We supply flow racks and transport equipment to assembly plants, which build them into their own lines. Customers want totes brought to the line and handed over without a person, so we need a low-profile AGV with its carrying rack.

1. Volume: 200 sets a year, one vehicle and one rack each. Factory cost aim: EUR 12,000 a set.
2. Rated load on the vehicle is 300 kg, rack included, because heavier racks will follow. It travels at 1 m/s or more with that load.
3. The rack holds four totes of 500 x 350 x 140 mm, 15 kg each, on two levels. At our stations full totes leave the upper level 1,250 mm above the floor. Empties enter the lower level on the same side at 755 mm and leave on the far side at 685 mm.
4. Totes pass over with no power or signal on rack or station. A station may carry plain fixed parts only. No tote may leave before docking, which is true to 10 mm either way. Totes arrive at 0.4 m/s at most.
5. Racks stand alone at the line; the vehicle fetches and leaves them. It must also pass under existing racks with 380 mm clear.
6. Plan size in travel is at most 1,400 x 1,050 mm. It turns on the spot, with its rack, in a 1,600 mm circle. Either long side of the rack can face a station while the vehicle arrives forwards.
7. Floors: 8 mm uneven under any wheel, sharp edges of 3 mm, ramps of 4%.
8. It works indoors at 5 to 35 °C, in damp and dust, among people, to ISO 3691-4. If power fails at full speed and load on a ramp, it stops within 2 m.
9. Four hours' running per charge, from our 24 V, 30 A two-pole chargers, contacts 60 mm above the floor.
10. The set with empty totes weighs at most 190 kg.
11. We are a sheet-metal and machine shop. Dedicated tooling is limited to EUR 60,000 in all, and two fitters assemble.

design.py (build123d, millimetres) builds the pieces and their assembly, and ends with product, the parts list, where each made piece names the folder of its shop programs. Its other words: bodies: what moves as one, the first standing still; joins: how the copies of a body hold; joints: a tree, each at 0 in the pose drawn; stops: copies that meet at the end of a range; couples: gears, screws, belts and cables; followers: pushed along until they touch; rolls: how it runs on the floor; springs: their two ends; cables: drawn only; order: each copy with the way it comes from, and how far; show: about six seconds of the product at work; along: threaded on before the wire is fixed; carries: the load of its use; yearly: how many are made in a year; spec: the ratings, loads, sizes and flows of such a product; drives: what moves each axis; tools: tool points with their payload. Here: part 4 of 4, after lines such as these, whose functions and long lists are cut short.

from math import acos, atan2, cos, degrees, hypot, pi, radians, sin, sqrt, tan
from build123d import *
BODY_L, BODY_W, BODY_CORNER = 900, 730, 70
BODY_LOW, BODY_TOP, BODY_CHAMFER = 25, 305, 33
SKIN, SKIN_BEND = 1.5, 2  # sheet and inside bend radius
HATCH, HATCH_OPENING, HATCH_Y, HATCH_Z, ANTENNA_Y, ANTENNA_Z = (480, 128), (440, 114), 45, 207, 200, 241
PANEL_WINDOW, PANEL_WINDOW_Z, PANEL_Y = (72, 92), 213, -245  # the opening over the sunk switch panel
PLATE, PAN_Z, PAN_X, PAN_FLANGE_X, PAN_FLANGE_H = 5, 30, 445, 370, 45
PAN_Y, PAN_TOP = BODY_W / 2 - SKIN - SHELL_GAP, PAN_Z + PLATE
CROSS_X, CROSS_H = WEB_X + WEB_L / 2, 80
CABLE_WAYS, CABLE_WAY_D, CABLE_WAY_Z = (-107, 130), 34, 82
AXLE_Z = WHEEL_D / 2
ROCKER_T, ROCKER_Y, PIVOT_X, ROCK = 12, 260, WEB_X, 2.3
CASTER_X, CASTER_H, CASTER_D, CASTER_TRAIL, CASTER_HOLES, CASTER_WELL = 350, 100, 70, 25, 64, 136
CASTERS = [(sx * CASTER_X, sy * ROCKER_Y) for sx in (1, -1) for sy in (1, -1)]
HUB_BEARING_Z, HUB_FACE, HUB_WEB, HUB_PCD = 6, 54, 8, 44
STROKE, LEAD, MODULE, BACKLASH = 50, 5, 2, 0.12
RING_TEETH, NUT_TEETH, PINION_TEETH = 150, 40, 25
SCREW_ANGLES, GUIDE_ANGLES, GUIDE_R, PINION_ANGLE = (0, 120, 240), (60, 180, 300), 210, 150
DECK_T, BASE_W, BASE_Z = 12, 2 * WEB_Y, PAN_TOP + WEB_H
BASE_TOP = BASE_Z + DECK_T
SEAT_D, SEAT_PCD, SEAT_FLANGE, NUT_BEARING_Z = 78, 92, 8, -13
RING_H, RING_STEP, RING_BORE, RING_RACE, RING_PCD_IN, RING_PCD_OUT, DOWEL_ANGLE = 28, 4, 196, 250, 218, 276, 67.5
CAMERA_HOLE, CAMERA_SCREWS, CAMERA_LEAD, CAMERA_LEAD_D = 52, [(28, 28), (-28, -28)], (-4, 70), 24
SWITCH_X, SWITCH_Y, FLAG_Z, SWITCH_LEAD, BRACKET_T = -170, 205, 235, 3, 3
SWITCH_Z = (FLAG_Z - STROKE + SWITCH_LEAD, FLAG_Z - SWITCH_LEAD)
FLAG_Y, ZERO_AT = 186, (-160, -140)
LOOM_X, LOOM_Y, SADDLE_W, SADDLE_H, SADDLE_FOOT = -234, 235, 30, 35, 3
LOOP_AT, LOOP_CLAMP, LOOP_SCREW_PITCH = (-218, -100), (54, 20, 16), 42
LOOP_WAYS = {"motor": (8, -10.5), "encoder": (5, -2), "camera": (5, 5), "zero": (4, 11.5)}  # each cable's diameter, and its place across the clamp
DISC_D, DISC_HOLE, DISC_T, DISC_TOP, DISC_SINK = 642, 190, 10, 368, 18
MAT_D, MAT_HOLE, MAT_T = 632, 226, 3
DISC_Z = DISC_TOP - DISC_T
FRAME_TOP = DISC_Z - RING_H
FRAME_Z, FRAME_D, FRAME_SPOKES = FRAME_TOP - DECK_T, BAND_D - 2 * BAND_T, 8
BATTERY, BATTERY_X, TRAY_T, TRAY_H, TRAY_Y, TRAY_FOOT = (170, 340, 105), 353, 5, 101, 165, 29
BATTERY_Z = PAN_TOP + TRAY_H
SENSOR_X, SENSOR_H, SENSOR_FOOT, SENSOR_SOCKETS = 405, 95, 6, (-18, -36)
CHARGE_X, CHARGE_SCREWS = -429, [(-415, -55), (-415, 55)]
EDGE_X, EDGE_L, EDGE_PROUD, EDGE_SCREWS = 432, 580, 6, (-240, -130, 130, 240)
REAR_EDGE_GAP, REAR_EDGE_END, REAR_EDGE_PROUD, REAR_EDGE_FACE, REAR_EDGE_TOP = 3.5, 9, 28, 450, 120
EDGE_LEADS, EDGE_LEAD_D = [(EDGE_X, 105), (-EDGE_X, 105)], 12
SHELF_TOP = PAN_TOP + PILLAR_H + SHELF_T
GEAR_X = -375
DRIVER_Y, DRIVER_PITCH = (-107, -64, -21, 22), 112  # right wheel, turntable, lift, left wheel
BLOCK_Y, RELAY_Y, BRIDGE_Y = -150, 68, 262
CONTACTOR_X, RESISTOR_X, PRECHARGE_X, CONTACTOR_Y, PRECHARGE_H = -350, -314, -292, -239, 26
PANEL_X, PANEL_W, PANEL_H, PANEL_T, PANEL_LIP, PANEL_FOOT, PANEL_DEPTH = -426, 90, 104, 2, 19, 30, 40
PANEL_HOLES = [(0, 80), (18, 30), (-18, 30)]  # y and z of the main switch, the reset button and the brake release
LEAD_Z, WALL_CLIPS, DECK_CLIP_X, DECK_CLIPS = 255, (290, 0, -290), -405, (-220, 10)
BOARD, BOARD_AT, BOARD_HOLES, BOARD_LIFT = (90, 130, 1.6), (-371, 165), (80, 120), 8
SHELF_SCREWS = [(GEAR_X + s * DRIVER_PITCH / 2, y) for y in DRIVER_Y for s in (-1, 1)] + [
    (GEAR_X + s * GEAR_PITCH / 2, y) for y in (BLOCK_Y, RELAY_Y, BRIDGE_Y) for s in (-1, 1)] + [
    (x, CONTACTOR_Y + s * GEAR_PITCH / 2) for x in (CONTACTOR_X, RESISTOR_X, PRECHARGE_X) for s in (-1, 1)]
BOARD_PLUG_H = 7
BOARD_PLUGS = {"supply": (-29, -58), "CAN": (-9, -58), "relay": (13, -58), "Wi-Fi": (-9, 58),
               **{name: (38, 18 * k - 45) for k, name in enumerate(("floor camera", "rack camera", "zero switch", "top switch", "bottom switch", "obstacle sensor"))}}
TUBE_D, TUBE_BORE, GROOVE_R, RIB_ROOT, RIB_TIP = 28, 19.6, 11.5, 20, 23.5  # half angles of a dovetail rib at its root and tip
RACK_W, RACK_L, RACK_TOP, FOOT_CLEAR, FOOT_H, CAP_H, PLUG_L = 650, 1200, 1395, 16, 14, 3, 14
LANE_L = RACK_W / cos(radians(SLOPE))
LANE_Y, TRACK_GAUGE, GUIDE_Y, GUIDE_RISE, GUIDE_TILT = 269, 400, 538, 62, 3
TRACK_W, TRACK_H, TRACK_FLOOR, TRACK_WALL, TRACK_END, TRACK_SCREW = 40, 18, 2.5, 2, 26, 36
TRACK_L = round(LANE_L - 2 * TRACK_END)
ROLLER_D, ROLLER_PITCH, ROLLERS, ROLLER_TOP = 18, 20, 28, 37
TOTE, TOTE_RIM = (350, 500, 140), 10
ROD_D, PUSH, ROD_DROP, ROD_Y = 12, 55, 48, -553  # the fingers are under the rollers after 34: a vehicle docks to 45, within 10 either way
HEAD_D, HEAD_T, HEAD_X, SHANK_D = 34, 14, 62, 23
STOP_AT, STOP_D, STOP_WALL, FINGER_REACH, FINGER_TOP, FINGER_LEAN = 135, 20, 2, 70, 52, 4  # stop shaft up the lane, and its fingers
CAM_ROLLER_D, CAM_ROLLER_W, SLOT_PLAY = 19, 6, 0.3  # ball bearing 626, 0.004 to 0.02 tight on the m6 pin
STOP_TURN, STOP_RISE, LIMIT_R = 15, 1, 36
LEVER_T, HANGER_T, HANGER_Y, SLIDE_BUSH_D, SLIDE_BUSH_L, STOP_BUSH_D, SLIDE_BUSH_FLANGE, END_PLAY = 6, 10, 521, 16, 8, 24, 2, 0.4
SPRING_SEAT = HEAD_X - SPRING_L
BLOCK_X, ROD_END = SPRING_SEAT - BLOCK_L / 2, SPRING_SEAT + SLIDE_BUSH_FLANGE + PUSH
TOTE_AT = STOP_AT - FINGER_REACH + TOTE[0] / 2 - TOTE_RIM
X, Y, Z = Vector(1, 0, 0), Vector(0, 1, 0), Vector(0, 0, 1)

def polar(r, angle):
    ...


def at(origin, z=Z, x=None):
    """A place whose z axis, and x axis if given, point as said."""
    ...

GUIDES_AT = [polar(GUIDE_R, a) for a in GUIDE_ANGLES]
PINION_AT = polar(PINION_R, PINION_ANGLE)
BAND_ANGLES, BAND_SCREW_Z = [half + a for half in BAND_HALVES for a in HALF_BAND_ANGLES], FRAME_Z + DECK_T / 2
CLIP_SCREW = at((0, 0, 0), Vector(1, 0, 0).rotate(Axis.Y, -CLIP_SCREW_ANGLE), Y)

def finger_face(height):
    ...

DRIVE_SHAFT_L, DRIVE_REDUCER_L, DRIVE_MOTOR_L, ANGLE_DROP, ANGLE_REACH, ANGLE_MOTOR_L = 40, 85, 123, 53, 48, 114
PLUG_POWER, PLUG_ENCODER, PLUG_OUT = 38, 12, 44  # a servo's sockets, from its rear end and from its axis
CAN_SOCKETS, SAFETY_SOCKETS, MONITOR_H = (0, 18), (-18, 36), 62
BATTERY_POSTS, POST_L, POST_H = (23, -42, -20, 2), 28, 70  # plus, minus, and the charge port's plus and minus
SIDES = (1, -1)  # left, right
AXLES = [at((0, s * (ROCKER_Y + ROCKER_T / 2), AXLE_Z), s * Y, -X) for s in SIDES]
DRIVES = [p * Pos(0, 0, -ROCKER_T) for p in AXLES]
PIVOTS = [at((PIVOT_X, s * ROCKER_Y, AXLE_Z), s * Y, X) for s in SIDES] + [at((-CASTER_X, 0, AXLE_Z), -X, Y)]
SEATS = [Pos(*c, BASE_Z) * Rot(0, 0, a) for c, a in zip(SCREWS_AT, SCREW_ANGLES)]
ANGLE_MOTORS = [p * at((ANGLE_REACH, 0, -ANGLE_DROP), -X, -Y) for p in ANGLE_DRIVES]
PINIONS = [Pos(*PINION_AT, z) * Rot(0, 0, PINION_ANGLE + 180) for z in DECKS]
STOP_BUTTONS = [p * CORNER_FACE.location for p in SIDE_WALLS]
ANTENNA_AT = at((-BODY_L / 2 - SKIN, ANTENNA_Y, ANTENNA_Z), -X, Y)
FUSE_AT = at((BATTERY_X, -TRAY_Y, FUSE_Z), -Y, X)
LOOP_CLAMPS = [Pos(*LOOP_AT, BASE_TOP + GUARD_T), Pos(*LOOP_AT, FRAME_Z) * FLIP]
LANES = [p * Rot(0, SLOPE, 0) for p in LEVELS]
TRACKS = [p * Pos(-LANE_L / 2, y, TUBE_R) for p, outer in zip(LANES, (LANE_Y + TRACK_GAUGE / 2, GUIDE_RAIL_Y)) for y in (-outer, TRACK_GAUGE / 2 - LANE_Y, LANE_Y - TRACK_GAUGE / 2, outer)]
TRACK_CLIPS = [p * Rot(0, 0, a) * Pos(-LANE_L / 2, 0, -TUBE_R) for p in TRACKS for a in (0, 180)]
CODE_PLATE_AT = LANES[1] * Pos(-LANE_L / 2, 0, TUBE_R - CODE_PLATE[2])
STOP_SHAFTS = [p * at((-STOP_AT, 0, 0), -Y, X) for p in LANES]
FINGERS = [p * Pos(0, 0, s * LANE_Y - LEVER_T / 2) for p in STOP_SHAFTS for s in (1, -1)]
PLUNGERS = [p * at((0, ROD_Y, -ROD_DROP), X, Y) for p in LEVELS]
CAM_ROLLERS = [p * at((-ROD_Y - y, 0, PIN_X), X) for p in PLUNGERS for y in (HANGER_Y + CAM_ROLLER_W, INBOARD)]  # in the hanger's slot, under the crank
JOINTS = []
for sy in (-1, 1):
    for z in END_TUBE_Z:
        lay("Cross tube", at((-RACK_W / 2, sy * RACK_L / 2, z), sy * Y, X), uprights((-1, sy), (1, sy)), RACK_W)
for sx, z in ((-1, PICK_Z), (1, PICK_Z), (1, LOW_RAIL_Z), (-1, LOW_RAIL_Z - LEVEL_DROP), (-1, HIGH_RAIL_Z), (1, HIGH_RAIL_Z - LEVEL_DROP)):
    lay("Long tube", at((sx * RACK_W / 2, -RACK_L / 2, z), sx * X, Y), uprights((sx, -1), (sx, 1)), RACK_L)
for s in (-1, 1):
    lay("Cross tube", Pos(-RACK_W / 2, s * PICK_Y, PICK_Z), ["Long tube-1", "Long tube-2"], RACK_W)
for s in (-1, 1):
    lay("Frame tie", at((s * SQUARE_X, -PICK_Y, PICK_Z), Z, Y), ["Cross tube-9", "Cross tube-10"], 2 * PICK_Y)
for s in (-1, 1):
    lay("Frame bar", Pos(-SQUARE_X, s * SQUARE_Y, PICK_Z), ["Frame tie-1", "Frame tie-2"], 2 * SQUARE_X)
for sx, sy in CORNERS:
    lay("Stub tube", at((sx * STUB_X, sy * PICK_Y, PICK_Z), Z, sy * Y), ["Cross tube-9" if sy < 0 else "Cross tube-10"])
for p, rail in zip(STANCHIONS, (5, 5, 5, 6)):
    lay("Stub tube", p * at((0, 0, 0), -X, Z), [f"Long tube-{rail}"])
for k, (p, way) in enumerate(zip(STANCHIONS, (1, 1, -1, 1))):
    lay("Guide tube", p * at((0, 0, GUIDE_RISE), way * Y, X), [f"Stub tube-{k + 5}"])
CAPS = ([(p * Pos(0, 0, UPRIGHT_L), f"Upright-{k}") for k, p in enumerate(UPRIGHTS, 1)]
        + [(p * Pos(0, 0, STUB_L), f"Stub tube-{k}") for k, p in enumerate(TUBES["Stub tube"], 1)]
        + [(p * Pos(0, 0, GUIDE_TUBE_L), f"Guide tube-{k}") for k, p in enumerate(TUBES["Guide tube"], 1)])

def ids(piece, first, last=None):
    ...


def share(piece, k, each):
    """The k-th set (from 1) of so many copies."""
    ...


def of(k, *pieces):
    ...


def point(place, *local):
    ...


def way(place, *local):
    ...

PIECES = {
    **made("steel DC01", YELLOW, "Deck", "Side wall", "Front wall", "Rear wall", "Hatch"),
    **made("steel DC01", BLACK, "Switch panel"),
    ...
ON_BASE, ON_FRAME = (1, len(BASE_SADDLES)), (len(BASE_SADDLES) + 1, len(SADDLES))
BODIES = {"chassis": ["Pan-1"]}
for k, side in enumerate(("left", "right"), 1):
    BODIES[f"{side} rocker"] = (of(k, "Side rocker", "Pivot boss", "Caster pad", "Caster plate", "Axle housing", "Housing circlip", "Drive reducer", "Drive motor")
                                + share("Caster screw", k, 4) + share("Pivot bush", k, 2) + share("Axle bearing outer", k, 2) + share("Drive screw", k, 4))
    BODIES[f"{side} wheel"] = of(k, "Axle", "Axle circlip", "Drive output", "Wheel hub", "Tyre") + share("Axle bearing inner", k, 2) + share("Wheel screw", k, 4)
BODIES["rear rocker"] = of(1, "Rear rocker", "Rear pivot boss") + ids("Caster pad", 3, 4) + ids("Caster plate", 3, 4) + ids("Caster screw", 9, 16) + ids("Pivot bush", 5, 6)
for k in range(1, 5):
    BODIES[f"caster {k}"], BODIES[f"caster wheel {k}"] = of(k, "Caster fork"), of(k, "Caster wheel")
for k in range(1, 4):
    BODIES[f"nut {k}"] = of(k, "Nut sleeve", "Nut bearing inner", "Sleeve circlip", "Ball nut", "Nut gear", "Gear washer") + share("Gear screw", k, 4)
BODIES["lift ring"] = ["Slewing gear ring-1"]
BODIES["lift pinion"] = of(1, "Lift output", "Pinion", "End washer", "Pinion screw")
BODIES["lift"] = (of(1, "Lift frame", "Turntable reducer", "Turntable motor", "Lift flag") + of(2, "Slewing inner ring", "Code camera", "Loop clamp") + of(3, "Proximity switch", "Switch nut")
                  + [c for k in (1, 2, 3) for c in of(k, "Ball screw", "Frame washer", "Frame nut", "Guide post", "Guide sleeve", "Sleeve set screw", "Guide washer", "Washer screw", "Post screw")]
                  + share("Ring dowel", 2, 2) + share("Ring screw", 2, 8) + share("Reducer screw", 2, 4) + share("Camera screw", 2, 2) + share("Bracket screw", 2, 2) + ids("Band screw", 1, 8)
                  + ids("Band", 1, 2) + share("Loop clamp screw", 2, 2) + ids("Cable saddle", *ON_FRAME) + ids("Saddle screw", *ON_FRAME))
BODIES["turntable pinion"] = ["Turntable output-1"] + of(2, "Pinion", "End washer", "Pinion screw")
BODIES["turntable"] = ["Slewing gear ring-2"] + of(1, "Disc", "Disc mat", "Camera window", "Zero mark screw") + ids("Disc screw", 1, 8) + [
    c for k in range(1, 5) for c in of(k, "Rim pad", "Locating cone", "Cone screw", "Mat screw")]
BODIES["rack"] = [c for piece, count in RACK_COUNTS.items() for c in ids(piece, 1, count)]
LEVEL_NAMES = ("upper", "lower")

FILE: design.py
for k, level in enumerate(LEVEL_NAMES, 1):
    BODIES[f"{level} plunger"] = of(k, "Plunger rod", "Rod collar", "Crank pin", "Plunger head") + share("Cam roller inner", k, 2)
    BODIES[f"{level} slot roller"], BODIES[f"{level} crank roller"] = ([c] for c in share("Cam roller outer", k, 2))
    BODIES[f"{level} stop"] = of(k, "Stop shaft", "Crank", "Shaft collar") + share("Stop finger", k, 2) + share("Shaft plug", k, 2)
    BODIES[f"tote {k}"] = of(k, "Tote")

# MIG fillets on the chassis, rockers and stop shafts, TIG corner seams on the shell, ground flush.
# Bearing seats and grommets are drawn at their nominal sizes; the bearings sit light-tight between a shoulder and a circlip
JOINS = [["Pan-1", c, "weld"] for c in ids("Side web", 1, 4) + ids("Cross web", 1, 2) + ids("Pivot lug", 1, 3) + ["Rear bow-1"]]
JOINS += [[f"Side web-{k}", f"Cross web-{(k + 1) // 2}", "weld"] for k in range(1, 5)] + [["Rear bow-1", "Cross web-2", "weld"]]
ROCKERS = ["Side rocker-1", "Side rocker-2", "Rear rocker-1", "Rear rocker-1"]
JOINS += [[f"Caster pad-{k}", rocker, "weld"] for k, rocker in enumerate(ROCKERS, 1)]
JOINS += [[wall, other, "weld"] for wall in ids("Side wall", 1, 2) for other in ("Deck-1", "Front wall-1", "Rear wall-1")]
JOINS += [["Deck-1", "Front wall-1", "weld"], ["Deck-1", "Rear wall-1", "weld"], ["Camera window-1", "Disc-1", "glue"], ["Disc mat-1", "Disc-1", "glue"]]
JOINS += [[c, "Disc mat-1", "glue"] for c in ids("Rim pad", 1, 4)] + [[c, on, "glue"] for c, on in zip(ids("Lead clip", 1, 5), ["Side wall-1"] * 3 + ["Deck-1"] * 2)]
JOINS += [[c, "Rear wall-1", "press"] for c in ids("Hatch nut", 1, 4)] + [[c, "Cross web-2", "press"] for c in ids("Web grommet", 1, 2) + ["Slot grommet-1"]]
JOINS += [[c, "Pan-1", "press"] for c in ids("Pan grommet", 1, 2)] + [["Base grommet-1", "Lift base-1", "press"], ["Plate grommet-1", "Electrical plate-1", "press"]]
BOSSES, PINS = ids("Pivot boss", 1, 2) + ["Rear pivot boss-1"], ids("Pivot pin", 1, 2) + ["Rear pivot pin-1"]
JOINS += [[boss, rocker, "weld"] for boss, rocker in zip(BOSSES, ROCKERS)] + [[bush, boss, "press"] for k, boss in enumerate(BOSSES, 1) for bush in share("Pivot bush", k, 2)]
for k in (1, 2):
    JOINS += [[f"Tyre-{k}", f"Wheel hub-{k}", "overmould"], of(k, "Housing circlip", "Axle housing") + ["snap"], of(k, "Axle circlip", "Axle") + ["snap"]]
    JOINS += [[c, f"Axle housing-{k}", "press"] for c in share("Axle bearing outer", k, 2)] + [[c, f"Axle-{k}", "press"] for c in share("Axle bearing inner", k, 2)]
    JOINS += [[c, f"Plunger guide-{k}", "press"] for c in share("Slide bush", k, 2)] + [of(k, "Crank pin", piece) + ["press"] for piece in ("Plunger rod", "Rod collar")]
    JOINS += [[c, f"Crank pin-{k}", "press"] for c in share("Cam roller inner", k, 2)] + [of(k, "Limit dowel", "Hanger") + ["press"]]
    JOINS += [[c, f"Stop shaft-{k}", "weld"] for c in share("Stop finger", k, 2) + of(k, "Crank", "Shaft collar")] + [[c, f"Stop shaft-{k}", "press"] for c in share("Shaft plug", k, 2)]
for k in (1, 2, 3):
    JOINS += [of(k, "Nut bearing outer", "Nut seat") + ["press"], of(k, "Nut bearing inner", "Nut sleeve") + ["press"], of(k, "Dust cap", "Nut seat") + ["press"],
              of(k, "Seat circlip", "Nut seat") + ["snap"], of(k, "Sleeve circlip", "Nut sleeve") + ["snap"]]
JOINS += [[half, c, "clamp"] for k, (_, hooked, held) in enumerate(JOINTS, 1) for half in of(k, "Joint cap", "Joint base") for c in (hooked, held)]
JOINS += [[f"Tube cap-{k}", c, "press"] for k, (_, c) in enumerate(CAPS, 1)]
HANGER_NAMES = of(1, "Hanger", "Shaft hanger") + of(2, "Hanger", "Shaft hanger")
for k, hanger in enumerate(HANGER_NAMES, 1):
    JOINS += [of(k, "Foot", "Upright") + ["press"], [f"Stop bush-{k}", hanger, "press"], [hanger, f"Long tube-{(k + 5) // 2}", "clamp"]]


def hinge(name, on, place, **more):
    return {"name": name, "type": "hinge", "on": on, "moves": name, "at": list(place.position), "axis": way(place, 0, 0, 1), **more}


def slide(name, on, place, limits, **more):
    return {**hinge(name, on, place, range=limits, **more), "type": "slide"}


ROCKER_NAMES = ["left rocker", "right rocker", "rear rocker", "rear rocker"]
TOTE_RUN = LANE_L - TRACK_END - TOTE_AT - TOTE[0] / 2
TOTE_OUT = 150
MOTIONS = [hinge(name, "chassis", at(p.position, X if name == "rear rocker" else Y), range=[-ROCK, ROCK], holds_by="load") for name, p in zip(ROCKER_NAMES, PIVOTS)]
MOTIONS += [hinge(f"{side} wheel", f"{side} rocker", at(point(p, 0, 0, HUB_BEARING_Z + 15), Y)) for side, p in zip(("left", "right"), AXLES)]
for k, (x, y) in enumerate(CASTERS, 1):
    MOTIONS += [hinge(f"caster {k}", ROCKER_NAMES[k - 1], Pos(x, y, CASTER_H - 16)), hinge(f"caster wheel {k}", f"caster {k}", at((x - CASTER_TRAIL, y, CASTER_D / 2), Y))]
MOTIONS += [slide("lift", "chassis", Pos(*GUIDES_AT[0], BASE_Z), [-STROKE, 0]), hinge("lift ring", "chassis", Pos(0, 0, BASE_TOP + RING_H / 2)), hinge("lift pinion", "chassis", PINIONS[0])]
MOTIONS += [hinge(f"nut {k}", "chassis", p * Pos(0, 0, NUT_BEARING_Z + 6)) for k, p in enumerate(SEATS, 1)]
MOTIONS += [hinge("turntable", "lift", Pos(0, 0, FRAME_TOP + RING_H / 2)), hinge("turntable pinion", "lift", PINIONS[1])]
MOTIONS += [slide("rack", "turntable", Pos(0, 0, DISC_TOP + MAT_T), [0, STROKE - FOOT_CLEAR], loose=True)]  # it only rests on the disc, and stays on its feet as that sinks away
for k, level in enumerate(LEVEL_NAMES):
    MOTIONS += [slide(f"{level} plunger", "rack", PLUNGERS[k] * Pos(0, 0, BLOCK_X), [-PUSH, 0]), hinge(f"{level} stop", "rack", STOP_SHAFTS[k], range=[-STOP_TURN, STOP_RISE])]
    MOTIONS += [hinge(f"{level} {name} roller", f"{level} plunger", p * Pos(0, 0, CAM_ROLLER_W / 2)) for name, p in zip(("slot", "crank"), CAM_ROLLERS[2 * k:])]
    MOTIONS += [slide(f"tote {k + 1}", "rack", LANES[0] * at((-TOTE_AT, (2 * k - 1) * LANE_Y, ROLLER_TOP), -X), [-TOTE_OUT, round(TOTE_RUN)], loose=True,
                      after={"upper plunger": -PUSH})]  # it rolls against its finger by its weight, and needs the plunger only to pass it

STOPS = [{"joint": name, "at": s * ROCK, "between": [rocker, f"Buffer-{2 * k + (1 if s * sign > 0 else 2)}"]}
         for k, (name, rocker, sign) in enumerate(zip(ROCKER_NAMES, ROCKERS, (1, 1, -1))) for s in SIDES]
STOPS += [{"joint": "lift", "at": 0, "between": of(1, "Guide washer", "Linear bushing")}, {"joint": "lift", "at": -STROKE, "between": of(1, "Guide sleeve", "Linear bushing")}]
for k, level in enumerate(LEVEL_NAMES, 1):
    outer, inner = share("Slide bush", k, 2)
    STOPS += [{"joint": f"{level} plunger", "at": 0, "between": [f"Rod collar-{k}", inner]}, {"joint": f"{level} plunger", "at": -PUSH, "between": [f"Plunger head-{k}", outer]}]
    STOPS += [{"joint": f"{level} stop", "at": end, "between": of(k, "Crank", "Limit dowel")} for end in (-STOP_TURN, STOP_RISE)]

COUPLES = [{"follows": "nut 1", "drive": "lift", "ratio": -360 / LEAD, "between": of(1, "Ball nut", "Ball screw"), "unit": True},
           {"follows": "lift ring", "drive": "nut 1", "ratio": -NUT_TEETH / RING_TEETH, "between": of(1, "Slewing gear ring", "Nut gear")},
           *[{"follows": f"nut {k}", "drive": "lift ring", "ratio": -RING_TEETH / NUT_TEETH, "between": [f"Nut gear-{k}", "Slewing gear ring-1"]} for k in (2, 3)],
           {"follows": "lift pinion", "drive": "lift ring", "ratio": -RING_TEETH / PINION_TEETH, "between": of(1, "Pinion", "Slewing gear ring")},
           {"follows": "turntable pinion", "drive": "turntable", "ratio": -RING_TEETH / PINION_TEETH, "between": of(2, "Pinion", "Slewing gear ring")}]


def put(parts, direction=None, travel=60, **more):
    parts = [parts] if isinstance(parts, str) else parts
    return {"put": parts} if direction is None else {"put": parts, "from": list(direction), "travel": travel, **more}


def group(name, steps, direction=None, travel=60):
    return [{"group": name, "steps": steps}, put("@" + name, direction, travel)]


def rocker_steps(k, out):
    first, second = share("Pivot bush", k, 2)
    pads = [3, 4] if k == 3 else [k]
    steps = [put(ROCKERS[k - 1]), put(BOSSES[k - 1], out), put([f"Caster pad-{n}" for n in pads], -Z), put(first, out), put(second, -out)]
    for n in pads:
        steps += [put(of(n, "Caster plate", "Caster fork", "Caster wheel"), -Z), put(share("Caster screw", n, 4), -Z, 16)]
    return steps


def drive_steps(k, out):
    hub = [put(f"Axle housing-{k}"), *[put(of(n, "Axle bearing outer", "Axle bearing inner"), out) for n in (2 * k - 1, 2 * k)],
           put(f"Housing circlip-{k}", out), put(f"Axle-{k}", out, 80), put(f"Axle circlip-{k}", -out)]
    return [*group(f"hub {k}", hub, out), put(of(k, "Drive reducer", "Drive motor", "Drive output"), -out), put(share("Drive screw", k, 4), out),
            *group(f"wheel {k}", [put(f"Wheel hub-{k}"), {"put": [f"Tyre-{k}"], "in_place": "poured"}], out),  # injected round the hub
            put(share("Wheel screw", k, 4), out)]


def ring_steps(k, drive):
    """A slewing ring with its pinion and gearmotor, on the lift's base or frame."""
    return [put(of(1, *[f"{drive} {part}" for part in ("reducer", "motor", "output")]), -Z, 40), put(share("Reducer screw", k, 4), Z, 40),
            put(share("Ring dowel", k, 2), Z, 30), put(of(k, "Slewing inner ring", "Slewing gear ring"), Z, 30), put(share("Ring screw", k, 8), Z, 30),
            *[put(c, Z, 40) for c in of(k, "Pinion", "End washer", "Pinion screw")]]


def nut_steps(k):
    seat = [put(f"Nut seat-{k}"), put(of(k, "Nut bearing outer", "Nut bearing inner"), Z), put(f"Seat circlip-{k}", Z), put(f"Nut sleeve-{k}", Z), put(f"Sleeve circlip-{k}", -Z)]
    return [*group(f"seat {k}", seat, -Z), put(share("Seat screw", k, 4), -Z), put(of(k, "Ball nut", "Ball screw"), Z, 80), put(f"Nut gear-{k}", Z, 230),
            put(f"Gear washer-{k}", Z, 230), put(share("Gear screw", k, 4), Z), put(f"Dust cap-{k}", -Z)]


def joint_steps(first, last, direction):
    """The tubes of these joints, laid between their halves and screwed up."""
    return [put(ids("Joint base", first, last), -direction, 25), put(sorted({held for _, _, held in JOINTS[first - 1:last]}), direction, 35),
            put(ids("Joint cap", first, last), direction, 25), put(ids("Joint screw", first, last), direction, 25)]


def release_steps(k):
    """A low rail with its stop shaft and plunger."""
    out, push = Vector(way(STOP_SHAFTS[k - 1], 0, 0, 1)), Vector(way(PLUNGERS[k - 1], 0, 0, 1))
    near, far = 2 * k - 1, 2 * k
    shaft = [put(f"Stop shaft-{k}"), put(f"Stop finger-{near}", out, 280), put(f"Stop finger-{far}", -out, 280), put(f"Crank-{k}", out, 30),
             put(f"Shaft collar-{k}", -out, 30), put(f"Shaft plug-{near}", out, 15), put(f"Shaft plug-{far}", -out, 15)]
    guide = [put(f"Plunger guide-{k}"), put(f"Slide bush-{near}", push), put(f"Slide bush-{far}", -push), put(f"Plunger rod-{k}", push, 120),
             put(f"Rod collar-{k}", -push), put(f"Crank pin-{k}", -out), *[put(of(n, "Cam roller outer", "Cam roller inner"), -out, 25) for n in (near, far)],
             put(f"Plunger spring-{k}", push, 80), put(f"Plunger head-{k}", push)]
    hanger = lambda n, side: group(f"hanger {n}", [put(HANGER_NAMES[n - 1]), put([f"Stop bush-{n}"] + ids("Limit dowel", k) * (n == near), -side)], side)
    return [put(f"Long tube-{k + 2}"), *hanger(near, out), *group(f"shaft {k}", shaft, -out, 30), *hanger(far, -out), put(share("Hanger screw", k, 2), Z, 30),
            *group(f"plunger {k}", guide, out, 30), put(f"Plunger hood-{k}", push, 160), put(share("Guide screw", k, 2), out)]


def rail_steps(k, direction):
    steps = joint_steps(2 * k + 15, 2 * k + 16, direction)
    if k in (3, 4):
        steps[1:2] = group(f"low rail {k - 2}", release_steps(k - 2), direction, 20)
    return steps


RAIL_NAMES = ids("Track rail", 1, 4) + ["Guide rail-1"] + ids("Track rail", 5, 6) + ["Guide rail-2"]


def track_steps(k):
    up = Vector(way(TRACKS[k - 1], 0, 0, 1))
    steps = [put(RAIL_NAMES[k - 1]), put(f"Roller strip-{k}", way(TRACKS[k - 1], 1, 0, 0), TRACK_L), put(share("Track clip", k, 2), -up, 30), put(share("Track screw", k, 2), up, 25)]
    return group(f"track {k}", steps, up, 40) + [put(f"Clip set screw-{n}", way(TRACK_CLIPS[n - 1] * CLIP_SCREW, 0, 0, 1), 10) for n in (2 * k - 1, 2 * k)]


RACK_STEPS = [put(ids("Upright", 1, 4)), put(ids("Foot", 1, 4), -Z, 30), *joint_steps(1, 8, -Y), *joint_steps(9, 16, Y),
              *[s for k, side in enumerate((-X, X, X, -X, -X, X), 1) for s in rail_steps(k, side)],
              *joint_steps(29, 32, Z), *joint_steps(33, 36, Z), *joint_steps(37, 40, Z), *joint_steps(41, 44, Z),
              *[s for a, b in ((45, 47), (48, 48), (49, 50), (51, 51), (52, 52)) for s in joint_steps(a, b, Vector(way(JOINTS[a - 1][0], 0, 0, 1)))],
              *[s for k in range(1, 9) for s in track_steps(k)], *[put(c, way(CODE_PLATE_AT, 0, 0, -1), 20) for c in ("Code plate-1", ids("Code plate screw", 1, 2))],
              *[put(f"Tube cap-{k}", way(p, 0, 0, 1), 18) for k, (p, _) in enumerate(CAPS, 1)]]

FRAME_STEPS = [put("Lift frame-1"), *ring_steps(2, "Turntable"), put("Code camera-2", -Z, 30), put(share("Camera screw", 2, 2), -Z), put("Lift flag-1", -Z),
               put(share("Bracket screw", 2, 2), -Z), put("Proximity switch-3", Z), put("Switch nut-3", -Z), put(ids("Cable saddle", *ON_FRAME), -Z), put(ids("Saddle screw", *ON_FRAME), -Z),
               put("Loop clamp-2", -Z), put(share("Loop clamp screw", 2, 2), -Z)]
LIFT_STEPS = [put("Lift base-1"), *[s for k in (1, 2, 3) for s in nut_steps(k)], *ring_steps(1, "Lift"), put("Code camera-1", Z, 30), put(share("Camera screw", 1, 2), Z),
              put("Switch bracket-1", Z), put(share("Bracket screw", 1, 2), Z), put(ids("Proximity switch", 1, 2), Y), put(ids("Switch nut", 1, 2), Y),
              put("Base grommet-1", Z), put(ids("Cable saddle", *ON_BASE), Z), put(ids("Saddle screw", *ON_BASE), Z),
              put("Loop guard-1", Z), put("Guard screw-1", Z), put("Loop clamp-1", Z), put(share("Loop clamp screw", 1, 2), Z),
              put(ids("Linear bushing", 1, 3), Z), put(ids("Bushing screw", 1, 12), Z), put(ids("Guide post", 1, 3), Z), put(ids("Guide sleeve", 1, 3), Z, 140),
              *[put(f"Sleeve set screw-{k}", (*polar(1, a), 0), 15) for k, a in enumerate(GUIDE_ANGLES, 1)], put(ids("Guide washer", 1, 3), -Z), put(ids("Washer screw", 1, 3), -Z)]
TRAY_STEPS = [put("Battery tray-1"), put("Obstacle sensor-1", -Z), put(ids("Sensor screw", 1, 2), -Z), put("Fuse-1", -Y), put(ids("Unit screw", 1, 2), -Y),
              put("Battery-1", Z), put(ids("Battery screw", 5, 8), -Z)]
GEAR = ids("Servo driver", 1, 4) + of(1, "Contactor", "Precharge resistor", "Precharge relay", "Distribution block", "Safety relay", "Wi-Fi bridge")
SHELF_STEPS = [put("Electrical plate-1"), put(of(1, "Plate grommet", "Switch panel"), Z), put(ids("Unit screw", 3, 4), Z),
               put(of(1, "Reset button", "Brake release"), -X), put(ids("Panel nut", 4, 5), X, 45), put("Main switch-1", X), put("Panel nut-6", -X),
               put(GEAR, Z), put(ids("Unit screw", 5, 4 + len(SHELF_SCREWS)), Z), put(ids("Board spacer", 1, 4), Z), put("Control board-1", Z), put(ids("Board screw", 1, 4), Z)]
SHELL_STEPS = [put("Deck-1"), put("Side wall-1", -Y), put("Side wall-2", Y), put("Front wall-1", X),
               *group("rear wall", [put("Rear wall-1"), put(ids("Hatch nut", 1, 4), X)], -X), put(ids("Lead clip", 1, 3), Y, 15), put(ids("Lead clip", 4, 5), -Z, 15),
               put("Handle-1", Z), put("Handle plate-1", -Z), put(ids("Handle screw", 1, 2), -Z),
               *[s for k, p in enumerate(STOP_BUTTONS, 1) for s in (put(of(k, "Stop button", "Stop button head"), way(p, 0, 0, 1)), put(f"Panel nut-{k}", way(p, 0, 0, -1), 45))]]
HATCH_STEPS = [put("Hatch-1"), put("Antenna-1", -X), put("Panel nut-3", X, 20)]
ORDER = [put("Pan-1"), put(ids("Side web", 1, 4), Z), put(ids("Pivot lug", 1, 3), Z), put(ids("Cross web", 1, 2), Z, 100), put("Rear bow-1", Z, 100), put(ids("Buffer", 1, 6), Z),
         put(ids("Web grommet", 1, 2) + ["Slot grommet-1"], -X, 10), put(ids("Pan grommet", 1, 2), Z),
         *[s for k, out in enumerate((Y, -Y), 1) for s in (put(share("Shell boss", k, 2), out, 20), put(share("Boss nut", k, 2), -out, 20))],
         *[s for k, out in enumerate((Y, -Y, -X), 1) for s in (
             *group(ROCKER_NAMES[k - 1], rocker_steps(k, out) + (drive_steps(k, out) if k < 3 else []), Z, 140),
             put(PINS[k - 1], out, 150), *[{"put": [c], "path": [list(-out * 45), [0, 0, 120]]} for c in of(k, "Pivot washer", "Pivot nut")])],
         *group("lift base", LIFT_STEPS, Z, 120), put(ids("Base screw", 1, 8), Z),
         *group("lift frame", FRAME_STEPS, Z, 100), put(ids("Post screw", 1, 3), Z), put(ids("Frame washer", 1, 3), Z), put(ids("Frame nut", 1, 3), Z),
         put("Charging contacts-1", Z), put(ids("Sensor screw", 3, 4), Z), put(of(1, "Safety edge", "Rear safety edge"), -Z, 20), put(ids("Edge screw", 1, 8), -Z, 15),
         *group("battery", TRAY_STEPS, X, 200), put(ids("Battery screw", 1, 4), Z), put(ids("Pillar", 1, 4), Z),
         *group("electrics", SHELF_STEPS, Z), put(ids("Plate screw", 1, 4), Z),
         put("Band-1", Y, 330), put("Band-2", -Y, 330), *[put(f"Band screw-{k}", (*polar(1, a), 0), 15) for k, a in enumerate(BAND_ANGLES, 1)],
         *group("shell", SHELL_STEPS, Z, 340), put(ids("Shell screw", 1, 2), Y), put(ids("Shell screw", 3, 4), -Y),
         *group("hatch", HATCH_STEPS, -X), put(ids("Hatch screw", 1, 4), -X),
         *group("disc", [put("Disc-1"), put(of(1, "Zero mark screw", "Camera window"), -Z), put("Disc mat-1", Z), put(ids("Rim pad", 1, 4) + ids("Locating cone", 1, 4), Z),
                         put(ids("Cone screw", 1, 4) + ids("Mat screw", 1, 4), Z)], Z), put(ids("Disc screw", 1, 8), Z),
         *group("rack", RACK_STEPS, Z, 400), put(ids("Tote", 1, 2), way(LANES[0], 0, 0, 1), 160)]


def cable(d, colour, *corners):
    """A cable through corners, bent to 3.5 diameters. A corner is x, y, z and, where it is not on the chassis, its body."""
    bodies, points = [c[3] if len(c) > 3 else "chassis" for c in corners], [Vector(c[:3]) for c in corners]
    ways, radius = [(b - a).normalized() for a, b in zip(points, points[1:])], 3.5 * d
    through = [(bodies[0], points[0], ways[0])]
    for body, p, a, b in zip(bodies[1:], points[1:], ways, ways[1:]):
        half = radians(a.get_angle(b)) / 2
        middle = [(body, p + (b - a).normalized() * radius * (1 / cos(half) - 1), (a + b).normalized())] if half > pi / 8 else []
        through += [(body, p - a * radius * tan(half), a), *middle, (body, p + b * radius * tan(half), b)]
    through.append((bodies[-1], points[-1], ways[-1]))
    return {"d": d, "finish": f"{colour} rubber", "through": [[body, [round(v, 2) for v in p], [round(v, 4) for v in w]] for body, p, w in through]}

def looped(name, colour, fixed, moving):
    """A cable that crosses the lift's stroke: through its corners on the chassis to the lower clamp, in a free half circle to the upper one, and on through its corners on the lift."""
    d, x, y, r = LOOP_WAYS[name][0], LOOP_X[name], LOOP_AT[1] - LOOP_CLAMP[1] / 2, (LOOP_HIGH - LOOP_LOW) / 2
    lower, upper = cable(d, colour, *fixed, (x, y, LOOP_LOW)), cable(d, colour, *[(*c[:3], "lift") for c in [(x, y, LOOP_HIGH), *moving]])
    loop = [[body, [x, round(y - r * sin(a), 2), round(LOOP_LOW + r - r * cos(a), 2)], [0, round(-cos(a), 4), round(sin(a), 4)]] for body, a in (("chassis", pi / 3), ("lift", 2 * pi / 3))]
    return {**lower, "through": lower["through"] + loop + upper["through"]}


def chain(colour, sockets):
    """Jumpers from each servo driver to the next; the first socket of the last driver is left for the feed."""
    return [cable(4, colour, (GEAR_X + x, a, DRIVER_TOP), (GEAR_X + x, a, DRIVER_TOP + 16), (GEAR_X + x, b, DRIVER_TOP + 16), (GEAR_X + x, b, DRIVER_TOP))
            for x, a, b in zip((sockets[1], *sockets), DRIVER_Y, DRIVER_Y[1:])]


def plug(name, height):
    """The last two corners of a cable that comes down on a socket of the control board."""
    x, y = (a + b for a, b in zip(BOARD_AT, BOARD_PLUGS[name]))
    return [(x, y, height), (x, y, SHELF_TOP + BOARD_LIFT + BOARD[2] + BOARD_PLUG_H)]


def from_driver(k, encoder):
    """The first two corners of a motor or encoder cable."""
    z = SHELF_TOP + (50 if encoder else 24)
    return [(GEAR_X + 51, DRIVER_Y[k], z), (RISERS[encoder], DRIVER_Y[k], z)]


def to_motor(place, length, encoder, body, straight):
    """The last two corners of a motor or encoder cable."""
    back = (PLUG_ENCODER if encoder else PLUG_POWER) - length
    return [(*point(place, PLUG_OUT + out, 0, back), body) for out in (straight, 0)]


# The cables' ways
RISERS, LOOM_Z, UPPER_Z, (RIGHT_WAY, LEFT_WAY) = (-286, -266), (BASE_TOP + 11, BASE_TOP + 21), AXLE_Z + 17, CABLE_WAYS
INNER_Y, OUTER_Y, FRONT_WAY, SHELF_WAY = LOOM_Y - 6, LOOM_Y + 6, CROSS_X + 14, SHELF_TOP + 12
POST_Y, POST_Z, STUD_Z, UNIT_TOP, DRIVER_TOP = -BATTERY[1] / 2 - POST_L, BATTERY_Z + POST_H, SHELF_TOP + 45, SHELF_TOP + 52, SHELF_TOP + 76
PLUS_X, MINUS_X, CHARGE_PLUS_X, CHARGE_MINUS_X = (BATTERY_X + x for x in BATTERY_POSTS)
FUSE_IN, FUSE_OUT = (point(FUSE_AT, x, 6, 27) for x in (23, -23))
LINE_Y, LOAD_Y, RELAY_FRONT, RELAY_BACK, BLOCK_BACK = CONTACTOR_Y - 18, CONTACTOR_Y + 18, GEAR_X + 33, GEAR_X - 33, GEAR_X - 28
SWITCH_BACK, (SWITCH_Z_MAIN, BUTTONS_Z) = PANEL_X + PANEL_DEPTH, (SHELF_TOP + z for _, z in PANEL_HOLES[:2])
CAMERA_Z, SENSOR_Z = (BASE_TOP + 28, FRAME_Z - 28), [BATTERY_Z - TRAY_T + z for z in SENSOR_SOCKETS]
WALL_LEAD_Y, DECK_LEAD_Z = SKIN + 5 - BODY_W / 2, BODY_TOP - SKIN - 5
LOOP_X, (LOOP_LOW, LOOP_HIGH) = {name: LOOP_AT[0] + x for name, (_, x) in LOOP_WAYS.items()}, (point(p, 0, 0, LOOP_CLAMP[2] / 2)[2] for p in LOOP_CLAMPS)
LEFT_MOTOR, RIGHT_MOTOR = (p * Pos(0, 0, -DRIVE_REDUCER_L) for p in DRIVES)
STOP_LEADS = [[point(p, 0, 0, -PANEL_DEPTH - back) for back in (0, 24)] for p in STOP_BUTTONS]

# Rails. Battery: 25.6 V, 40 Ah, through the 80 A fuse beside it and the main switch; it is charged at 30 A through the rear contacts and its own BMS.
#   Drive rail: 24 V, 53 A rated and 106 A for seconds, behind the contactor, on 16 mm2 to the distribution block, and through a 30 A fuse on 4 mm2 to each servo driver.
#   Precharge: 2 A fuse, ahead of the contactor. The safety relay closes the precharge relay for one second (1.2 A at most through 22 ohm), and then the contactor.
#   After a stop both are open and the drive rail is cut off; their break contacts must report that before a reset is taken.
#   Logic rail: 24 V, 5 A fuse, ahead of the contactor. It feeds the safety relay with the contactor's coil, the logic, encoders and brakes of the drivers, which so keep
#   their positions through a stop, and the control board, which makes 5 V 0.5 A and 3.3 V and feeds the sensors and the bridge.
# Drivers 1 to 4: right wheel, turntable, lift, left wheel (wheels 21 A rated and 42 A peak, the others 11 and 22 A). Each has a motor cable with the
#   brake's pair (24 V 0.3 A, from its brake output) and an encoder cable (5 V); a CAN bus chains them to the board, and a yellow cable (logic supply, quick stop, two STO channels) to the relay.
# Safety relay: both stop buttons, the scanner's two outputs, both safety edges, the contactor's mirror contact, the reset button and the brake release come in, and the board's
#   10 mA enable. It orders a quick stop, and after 1.2 s takes the torque off (STO) and opens the contactor: category 1 of IEC 60204-1. The brake release frees the two wheel
#   brakes while the torque stays off, so that the vehicle can be pushed; with no supply at all, 370 N push it against them.
# Stopping. From 1.18 m/s the drivers' ramp of 1.2 m/s2 takes 0.7 m with the scanner's delay of 0.1 s. If the supply fails, the wheel brakes give 2 x 0.7 N m x 20 / 0.075 m = 373 N.
#   With the rated load, 443 kg in all, that is 0.84 m/s2 and 0.94 m, or 2.1 m down a slope of 5%. With the rack and two full upper totes it is 1.9 m/s2; the rack would tip at 2.3.
# Fields. The relay reads the wheels' speed, the turntable's angle and the lift's height from the four encoders, and by them selects the scanner's field over three pairs in the yellow cable.
#   Up to 0.15 m/s, and whenever the body or the rack turns: 400 wide, to 100 ahead of the nose. It lies within R 590, inside the legs' circle of R 665, and goes between a station's legs.
#   Up to 0.3, 0.7 and 1.18 m/s: 0.3, 0.9 and 2.3 m ahead of nose or rack, which covers the brakes' stop with the rated load downhill. They fan out from the slot to 1430 with the rack carried across, and to 930
#   with the rack lengthwise (its legs stand outside the slot's view) or the lift down (the legs of a standing rack pass 120 outside). Above 0.15 m/s the turntable must stand square.
# Backward only the rear edge guards, so the relay allows 0.15 m/s (the stop takes 15 of the edge's 16 mm) and 0.4 m at a time: onto the charger, or off a station over the ground just driven.
#   The buzzer sounds, and the drivers hold the push to 250 N. All other travel is forward, after a turn on the spot; the turntable brings either plunger to the front.
#   Nothing senses the corners, the sides or the rack's overhang. Chargers, stations and turning places are marked as hazard zones, but that does not meet ISO 3691-4: more scanners must cover them.
# Board: two cameras and the Wi-Fi bridge on RS-485; two height switches, the zero switch, the scanner's warning field and the relay's state on 24 V inputs; it carries the warning buzzer.
#   Its keyed sockets have one pin count for each pin-out: 3 for the switches and the warning field, 4 for RS-485, 5 for CAN and 6 for the safety relay.
CABLES = [
    cable(8, "red", (PLUS_X, FUSE_IN[1], POST_Z - 8), FUSE_IN),
    cable(8, "red", FUSE_OUT, (*FUSE_OUT[:2], LOOM_Z[0]), (240, -INNER_Y, LOOM_Z[0]), (-235, -INNER_Y, LOOM_Z[0]), (-300, PANEL_Y + 12, SWITCH_Z_MAIN), (SWITCH_BACK, PANEL_Y + 12, SWITCH_Z_MAIN)),
    cable(8, "black", (MINUS_X, POST_Y, POST_Z), (MINUS_X, -INNER_Y, POST_Z), (225, -INNER_Y, LOOM_Z[1]), (-205, -INNER_Y, LOOM_Z[1]), (-262, -224, SHELF_TOP + 30),
          (-262, BLOCK_Y + 9, SHELF_TOP + 28), (GEAR_X + 33, BLOCK_Y + 9, SHELF_TOP + 28)),
    *[cable(6, colour, (x, POST_Y, POST_Z), (x, -OUTER_Y, POST_Z), (x - 105, -OUTER_Y, z), (-262 - dx, -OUTER_Y, z), (-262 - dx, -132 - dx, SHELF_TOP - 15), (CHARGE_X + 6 - dx, -132 - dx, SHELF_TOP - 15),
            (CHARGE_X + 6 - dx, end, SHELF_TOP - 15), (CHARGE_X + 6 - dx, end, PAN_TOP + 46))
      for colour, x, z, dx, end in (("red", CHARGE_PLUS_X, LOOM_Z[1], 9, 22), ("black", CHARGE_MINUS_X, LOOM_Z[0], 0, -22))],
    cable(8, "red", (SWITCH_BACK, LINE_Y, SWITCH_Z_MAIN), (CONTACTOR_X, LINE_Y, SWITCH_Z_MAIN), (CONTACTOR_X, LINE_Y, STUD_Z + 5)),
    cable(8, "red", (CONTACTOR_X, LOAD_Y + 6, STUD_Z), (CONTACTOR_X, BLOCK_Y - 18, STUD_Z)),
    cable(6, "red", (CONTACTOR_X - 6, LINE_Y, STUD_Z), (CONTACTOR_X - 28, LINE_Y, STUD_Z), (CONTACTOR_X - 28, BLOCK_Y - 18, STUD_Z)),
    # Precharge: from its fuse in the block through its relay and the resistor to the contactor's load stud; the grey lead brings the relay's coil and break contact to the safety relay
    cable(3, "red", (GEAR_X + 33, BLOCK_Y - 10, STUD_Z), (PRECHARGE_X, BLOCK_Y - 10, STUD_Z), (PRECHARGE_X, LOAD_Y, STUD_Z), (PRECHARGE_X, LOAD_Y, SHELF_TOP + PRECHARGE_H)),
    cable(3, "red", (PRECHARGE_X, LINE_Y, SHELF_TOP + PRECHARGE_H), (PRECHARGE_X, LINE_Y, STUD_Z), (RESISTOR_X, LINE_Y, STUD_Z), (RESISTOR_X, LINE_Y, SHELF_TOP + 16)),
    cable(3, "red", (RESISTOR_X, LOAD_Y, SHELF_TOP + 16), (RESISTOR_X, LOAD_Y, STUD_Z), (CONTACTOR_X + 6, LOAD_Y, STUD_Z)),
    cable(4, "grey", *[(x, y, SHELF_WAY) for x, y in ((PRECHARGE_X, CONTACTOR_Y + 25), (PRECHARGE_X, -185), (-315, BLOCK_Y), (-315, RELAY_Y - 8), (RELAY_FRONT, RELAY_Y - 8))]),
    *[cable(4, colour, (GEAR_X - 20 + 12 * k + 2.5 * s, BLOCK_Y + 9 * s, UNIT_TOP), (GEAR_X - 20 + 12 * k + 2.5 * s, BLOCK_Y + 9 * s, DRIVER_TOP + 23 + 9 * k),
            (GEAR_X - 38 + 2.5 * s, y, DRIVER_TOP + 23 + 9 * k), (GEAR_X - 38 + 2.5 * s, y, DRIVER_TOP + 2)) for k, y in enumerate(DRIVER_Y) for colour, s in (("red", -1), ("black", 1))],
    cable(5, "grey", (BLOCK_BACK, BLOCK_Y + 12, STUD_Z), (-437, BLOCK_Y + 12, STUD_Z), (-437, BOARD_AT[1] + BOARD_PLUGS["supply"][1], STUD_Z), *plug("supply", STUD_Z)),
    cable(4, "grey", (BLOCK_BACK, BLOCK_Y + 12, SHELF_WAY), (-433, BLOCK_Y + 12, SHELF_WAY), (-433, RELAY_Y - 16, SHELF_WAY), (RELAY_BACK, RELAY_Y - 16, SHELF_WAY)),
    # All four cables of the lift frame cross the stroke side by side in one upright loop, 256 long between two clamps, behind the guard and 65 from the nearest tooth.
    # It bends to R 81 raised and R 47 lowered; the cables are drag-chain types, rated for 5 diameters.
    *[looped(name, colour, [from_driver(1, encoder)[0], (crest, *from_driver(1, encoder)[0][1:]), (foot, y, LOOP_LOW), (LOOP_X[name], y, LOOP_LOW)],
             [(LOOP_X[name], -76, LOOP_HIGH), *to_motor(ANGLE_MOTORS[1], ANGLE_MOTOR_L, encoder, "lift", PINION_AT[0] - PLUG_OUT - LOOP_X[name])])
      for name, colour, encoder, crest, foot, y in (("motor", "orange", 0, -305, -271, -60), ("encoder", "green", 1, -298, -256, -53))],
    *[looped(name, colour, [*plug(socket, 215)[::-1], (-285, *plug(socket, 215)[0][1:]), (x, plug(socket, 0)[0][1], LOOM_Z[0]), (x, 30, LOOM_Z[0]), (x, y + 24, LOOM_Z[1]),
                            (LOOP_X[name], y, LOOM_Z[1]), (LOOP_X[name], -80, LOOP_LOW)], moving)
      for name, colour, socket, x, y, moving in (
          ("camera", "grey", "rack camera", LOOM_X - 7, -48, [(LOOP_X["camera"], -60, LOOP_HIGH), (-60, -60, LOOP_HIGH), (0, -60, CAMERA_Z[1]), (0, -34, CAMERA_Z[1])]),
          ("zero", "black", "zero switch", LOOM_X, -45, [(LOOP_X["zero"], -72, LOOP_HIGH), (-70, -72, LOOP_HIGH), (-70, ZERO_AT[1], 282), (*ZERO_AT, 282), (*ZERO_AT, DISC_Z - 58)]))],
    cable(8, "orange", *from_driver(0, 0), (RISERS[0], RIGHT_WAY, AXLE_Z), (-150, RIGHT_WAY, AXLE_Z), *to_motor(RIGHT_MOTOR, DRIVE_MOTOR_L, 0, "right rocker", 30)),
    cable(5, "green", *from_driver(0, 1), (RISERS[1], RIGHT_WAY, UPPER_Z), (-110, RIGHT_WAY, UPPER_Z), *to_motor(RIGHT_MOTOR, DRIVE_MOTOR_L, 1, "right rocker", 45)),
    *[cable(d, colour, *from_driver(2, encoder), *to_motor(ANGLE_MOTORS[0], ANGLE_MOTOR_L, encoder, "chassis", PINION_AT[0] - PLUG_OUT - RISERS[encoder]))
      for d, colour, encoder in ((8, "orange", 0), (5, "green", 1))],
    cable(8, "orange", *from_driver(3, 0), (RISERS[0], LEFT_WAY, AXLE_Z), (-108, LEFT_WAY, AXLE_Z), *to_motor(LEFT_MOTOR, DRIVE_MOTOR_L, 0, "left rocker", 24)),
    cable(5, "green", *from_driver(3, 1), (RISERS[1], LEFT_WAY, UPPER_Z), (-110, LEFT_WAY, UPPER_Z), *to_motor(LEFT_MOTOR, DRIVE_MOTOR_L, 1, "left rocker", 55)),
    cable(4, "violet", (GEAR_X + CAN_SOCKETS[0], DRIVER_Y[3], DRIVER_TOP), (GEAR_X + CAN_SOCKETS[0], DRIVER_Y[3], DRIVER_TOP + 18), *plug("CAN", DRIVER_TOP + 18)),
    *chain("violet", CAN_SOCKETS),
    cable(4, "yellow", *[(GEAR_X + SAFETY_SOCKETS[0], y, z) for y, z in ((RELAY_Y - 16, UNIT_TOP), (RELAY_Y - 16, DRIVER_TOP + 16), (DRIVER_Y[3], DRIVER_TOP + 16), (DRIVER_Y[3], DRIVER_TOP))]),
    *chain("yellow", SAFETY_SOCKETS),
    # Each driver passes its encoder's signals on to the safety relay's motion monitor
    *[cable(4, "green", *[(*c, SHELF_TOP + MONITOR_H) for c in ((GEAR_X + 51, y), (GEAR_X + 67 + 5 * k, y), (GEAR_X + 67 + 5 * k, RELAY_Y - 16 + 5 * k), (GEAR_X + 14, RELAY_Y - 16 + 5 * k))])
      for k, y in enumerate(DRIVER_Y[::-1])],
    cable(4, "grey", (BOARD_AT[0] + BOARD_PLUGS["relay"][0], RELAY_Y + 22, 195), *plug("relay", 195)),
    cable(4, "grey", *[(CONTACTOR_X - 13, CONTACTOR_Y + dy, SHELF_TOP + 27) for dy in (35, 53)], (-321, CONTACTOR_Y + 53, SHELF_TOP + 27), (-321, BLOCK_Y, SHELF_WAY),
          (-321, RELAY_Y - 16, SHELF_WAY), (RELAY_FRONT, RELAY_Y - 16, SHELF_WAY)),
    # The leads of the stop buttons belong to the shell, and plug into the relay behind the hatch
    cable(5, "yellow", *STOP_LEADS[0], (320, WALL_LEAD_Y, LEAD_Z), (-335, WALL_LEAD_Y, LEAD_Z), (DECK_CLIP_X, -270, DECK_LEAD_Z), (DECK_CLIP_X, RELAY_Y + 10, DECK_LEAD_Z), (DECK_CLIP_X, RELAY_Y + 10, UNIT_TOP)),
    cable(5, "yellow", *STOP_LEADS[1], (GEAR_X + 24, 240, ANTENNA_Z), (GEAR_X + 24, RELAY_Y + 8, ANTENNA_Z), (GEAR_X + 24, RELAY_Y + 8, UNIT_TOP)),
    cable(3, "blue", *[(SWITCH_BACK - 6, PANEL_Y + dy, BUTTONS_Z) for dy in (-7.5, 7.5)]),
    cable(4, "blue", (SWITCH_BACK - 6, PANEL_Y + 28.5, BUTTONS_Z), (SWITCH_BACK - 6, -186, BUTTONS_Z), (-441, -186, BUTTONS_Z), (-441, RELAY_Y - 8, BUTTONS_Z), (RELAY_BACK, RELAY_Y - 8, BUTTONS_Z)),
    cable(5, "grey", (0, 34, CAMERA_Z[0]), (0, CAMERA_LEAD[1], CAMERA_Z[0]), (0, CAMERA_LEAD[1], BASE_Z - 7), (-100, 28, BASE_Z - 5), (-297, 28, BASE_Z - 5), (-297, 120, BASE_Z - 5), (-297, 120, 200),
          *plug("floor camera", 200)),
    *[cable(4, "black", (SWITCH_X, FLAG_Y + 52, z), (SWITCH_X, FLAG_Y + 82, z), *plug(name, top)) for name, z, top in (("top switch", SWITCH_Z[1], 212), ("bottom switch", SWITCH_Z[0], 198))],
    cable(5, "grey", (SENSOR_X - 50, 15, SENSOR_Z[0]), (FRONT_WAY, 15, SENSOR_Z[0]), (FRONT_WAY, 205, SENSOR_Z[0]), (FRONT_WAY, INNER_Y - 2, LOOM_Z[1]), (-250, INNER_Y - 2, LOOM_Z[1]),
          (-295, INNER_Y, 200), *plug("obstacle sensor", 200)),
    cable(6, "yellow", (SENSOR_X - 50, 15, SENSOR_Z[1]), (FRONT_WAY, 15, SENSOR_Z[1]), (FRONT_WAY, 215, SENSOR_Z[1]), (FRONT_WAY, LOOM_Y, LOOM_Z[0] + 5), (-250, LOOM_Y, LOOM_Z[0] + 5),
          (-306, 215, SHELF_WAY), (-306, RELAY_Y + 6, SHELF_WAY), (RELAY_FRONT, RELAY_Y + 6, SHELF_WAY)),
    cable(4, "yellow", (*EDGE_LEADS[0], PAN_Z), (*EDGE_LEADS[0], PAN_TOP + 18), (FRONT_WAY, EDGE_LEADS[0][1], PAN_TOP + 18), (FRONT_WAY, 230, 75), (FRONT_WAY, OUTER_Y + 3, LOOM_Z[0]),
          (-250, OUTER_Y + 3, LOOM_Z[0]), (-316, 232, SHELF_WAY), (-316, RELAY_Y + 16, SHELF_WAY), (RELAY_FRONT, RELAY_Y + 16, SHELF_WAY)),
    cable(4, "yellow", (*EDGE_LEADS[1], PAN_Z), (*EDGE_LEADS[1], SHELF_TOP + 22), (-EDGE_X, RELAY_Y + 6, SHELF_TOP + 22), (RELAY_BACK, RELAY_Y + 6, SHELF_TOP + 22)),
    cable(4, "grey", (GEAR_X + 19, BRIDGE_Y, SHELF_TOP + 32), (GEAR_X + 19, BRIDGE_Y, 209), *plug("Wi-Fi", 209)),
    cable(3, "black", point(ANTENNA_AT, 0, 0, -13), (GEAR_X + 5, ANTENNA_Y, ANTENNA_Z), (GEAR_X + 5, BRIDGE_Y, ANTENNA_Z), (GEAR_X - 21, BRIDGE_Y, ANTENNA_Z), (GEAR_X - 21, BRIDGE_Y, SHELF_TOP + 32)),
]

product = {
    "name": "Low-profile lifting AGV with gravity transfer rack",
    "yearly": 200,
    "pieces": PIECES,
    "bodies": BODIES,
    "joins": JOINS,
    "joints": MOTIONS,
    "stops": STOPS,
    "couples": COUPLES,
    "followers": [{"joint": f"{level} stop", "between": [f"Crank-{k}", f"Cam roller outer-{2 * k}"], "toward": -1} for k, level in enumerate(LEVEL_NAMES, 1)],
    "springs": [{"copy": f"Plunger spring-{k + 1}", "from": ["rack", point(PLUNGERS[k], 0, 0, SPRING_SEAT)], "to": [f"{level} plunger", point(PLUNGERS[k], 0, 0, HEAD_X)]}
                for k, level in enumerate(LEVEL_NAMES)],
    "rolls": {"along": [1, 0, 0], "wheels": [["left wheel", "Tyre-1"], ["right wheel", "Tyre-2"]] + [[f"caster wheel {k}", f"Caster wheel-{k}"] for k in range(1, 5)]},
    "drives": [{"joint": "left wheel", "by": of(1, "Drive motor", "Drive output"), "rated": 24, "peak": 48, "speed": 900, "brake": True},
               {"joint": "right wheel", "by": of(2, "Drive motor", "Drive output"), "rated": 24, "peak": 48, "speed": 900, "brake": True},
               {"joint": "lift", "by": of(1, "Lift motor", "Lift output"), "rated": 8000, "peak": 12000, "speed": 15, "brake": True},
               {"joint": "turntable", "by": of(1, "Turntable motor", "Turntable output"), "rated": 100, "peak": 160, "speed": 60, "brake": True}],
    "tools": [{"on": "Disc mat-1", "at": [0, 0, DISC_TOP + MAT_T], "payload_kg": 300}],
    "cables": CABLES,
    # 300 kg less the rack on the disc; four totes of 15 kg on the rollers
    "carries": [{"on": ["Disc mat-1"], "newtons": 2700}, {"on": ids("Roller strip", 1, 8), "newtons": 600}],
    "order": ORDER,
    "show": [{"move": {"roll": 600}, "seconds": 1.5}, {"move": {"turntable": 90}, "seconds": 1.5}, {"move": {"upper plunger": -PUSH, "lower plunger": -PUSH}, "seconds": 0.5},
             {"move": {"tote 1": -TOTE_OUT, "tote 2": -TOTE_OUT}, "seconds": 0.8}, {"move": {"lift": -FOOT_CLEAR}, "seconds": 1},
             {"move": {"lift": -STROKE, "rack": STROKE - FOOT_CLEAR}, "seconds": 1.5}],
    "spec": {"grams": 170000, "size": [BODY_L + EDGE_PROUD + REAR_EDGE_PROUD, RACK_L + TUBE_D, None], "volts": 24, "watts": 250, "run_hours": 4,
             "loads": [{"on": "Stop finger-1", "newtons": 300, "way": way(FINGERS[0], 1, 0, 0), "at": point(FINGERS[0], *finger_face(FINGER_TOP - 7), LEVER_T / 2)}]},
}
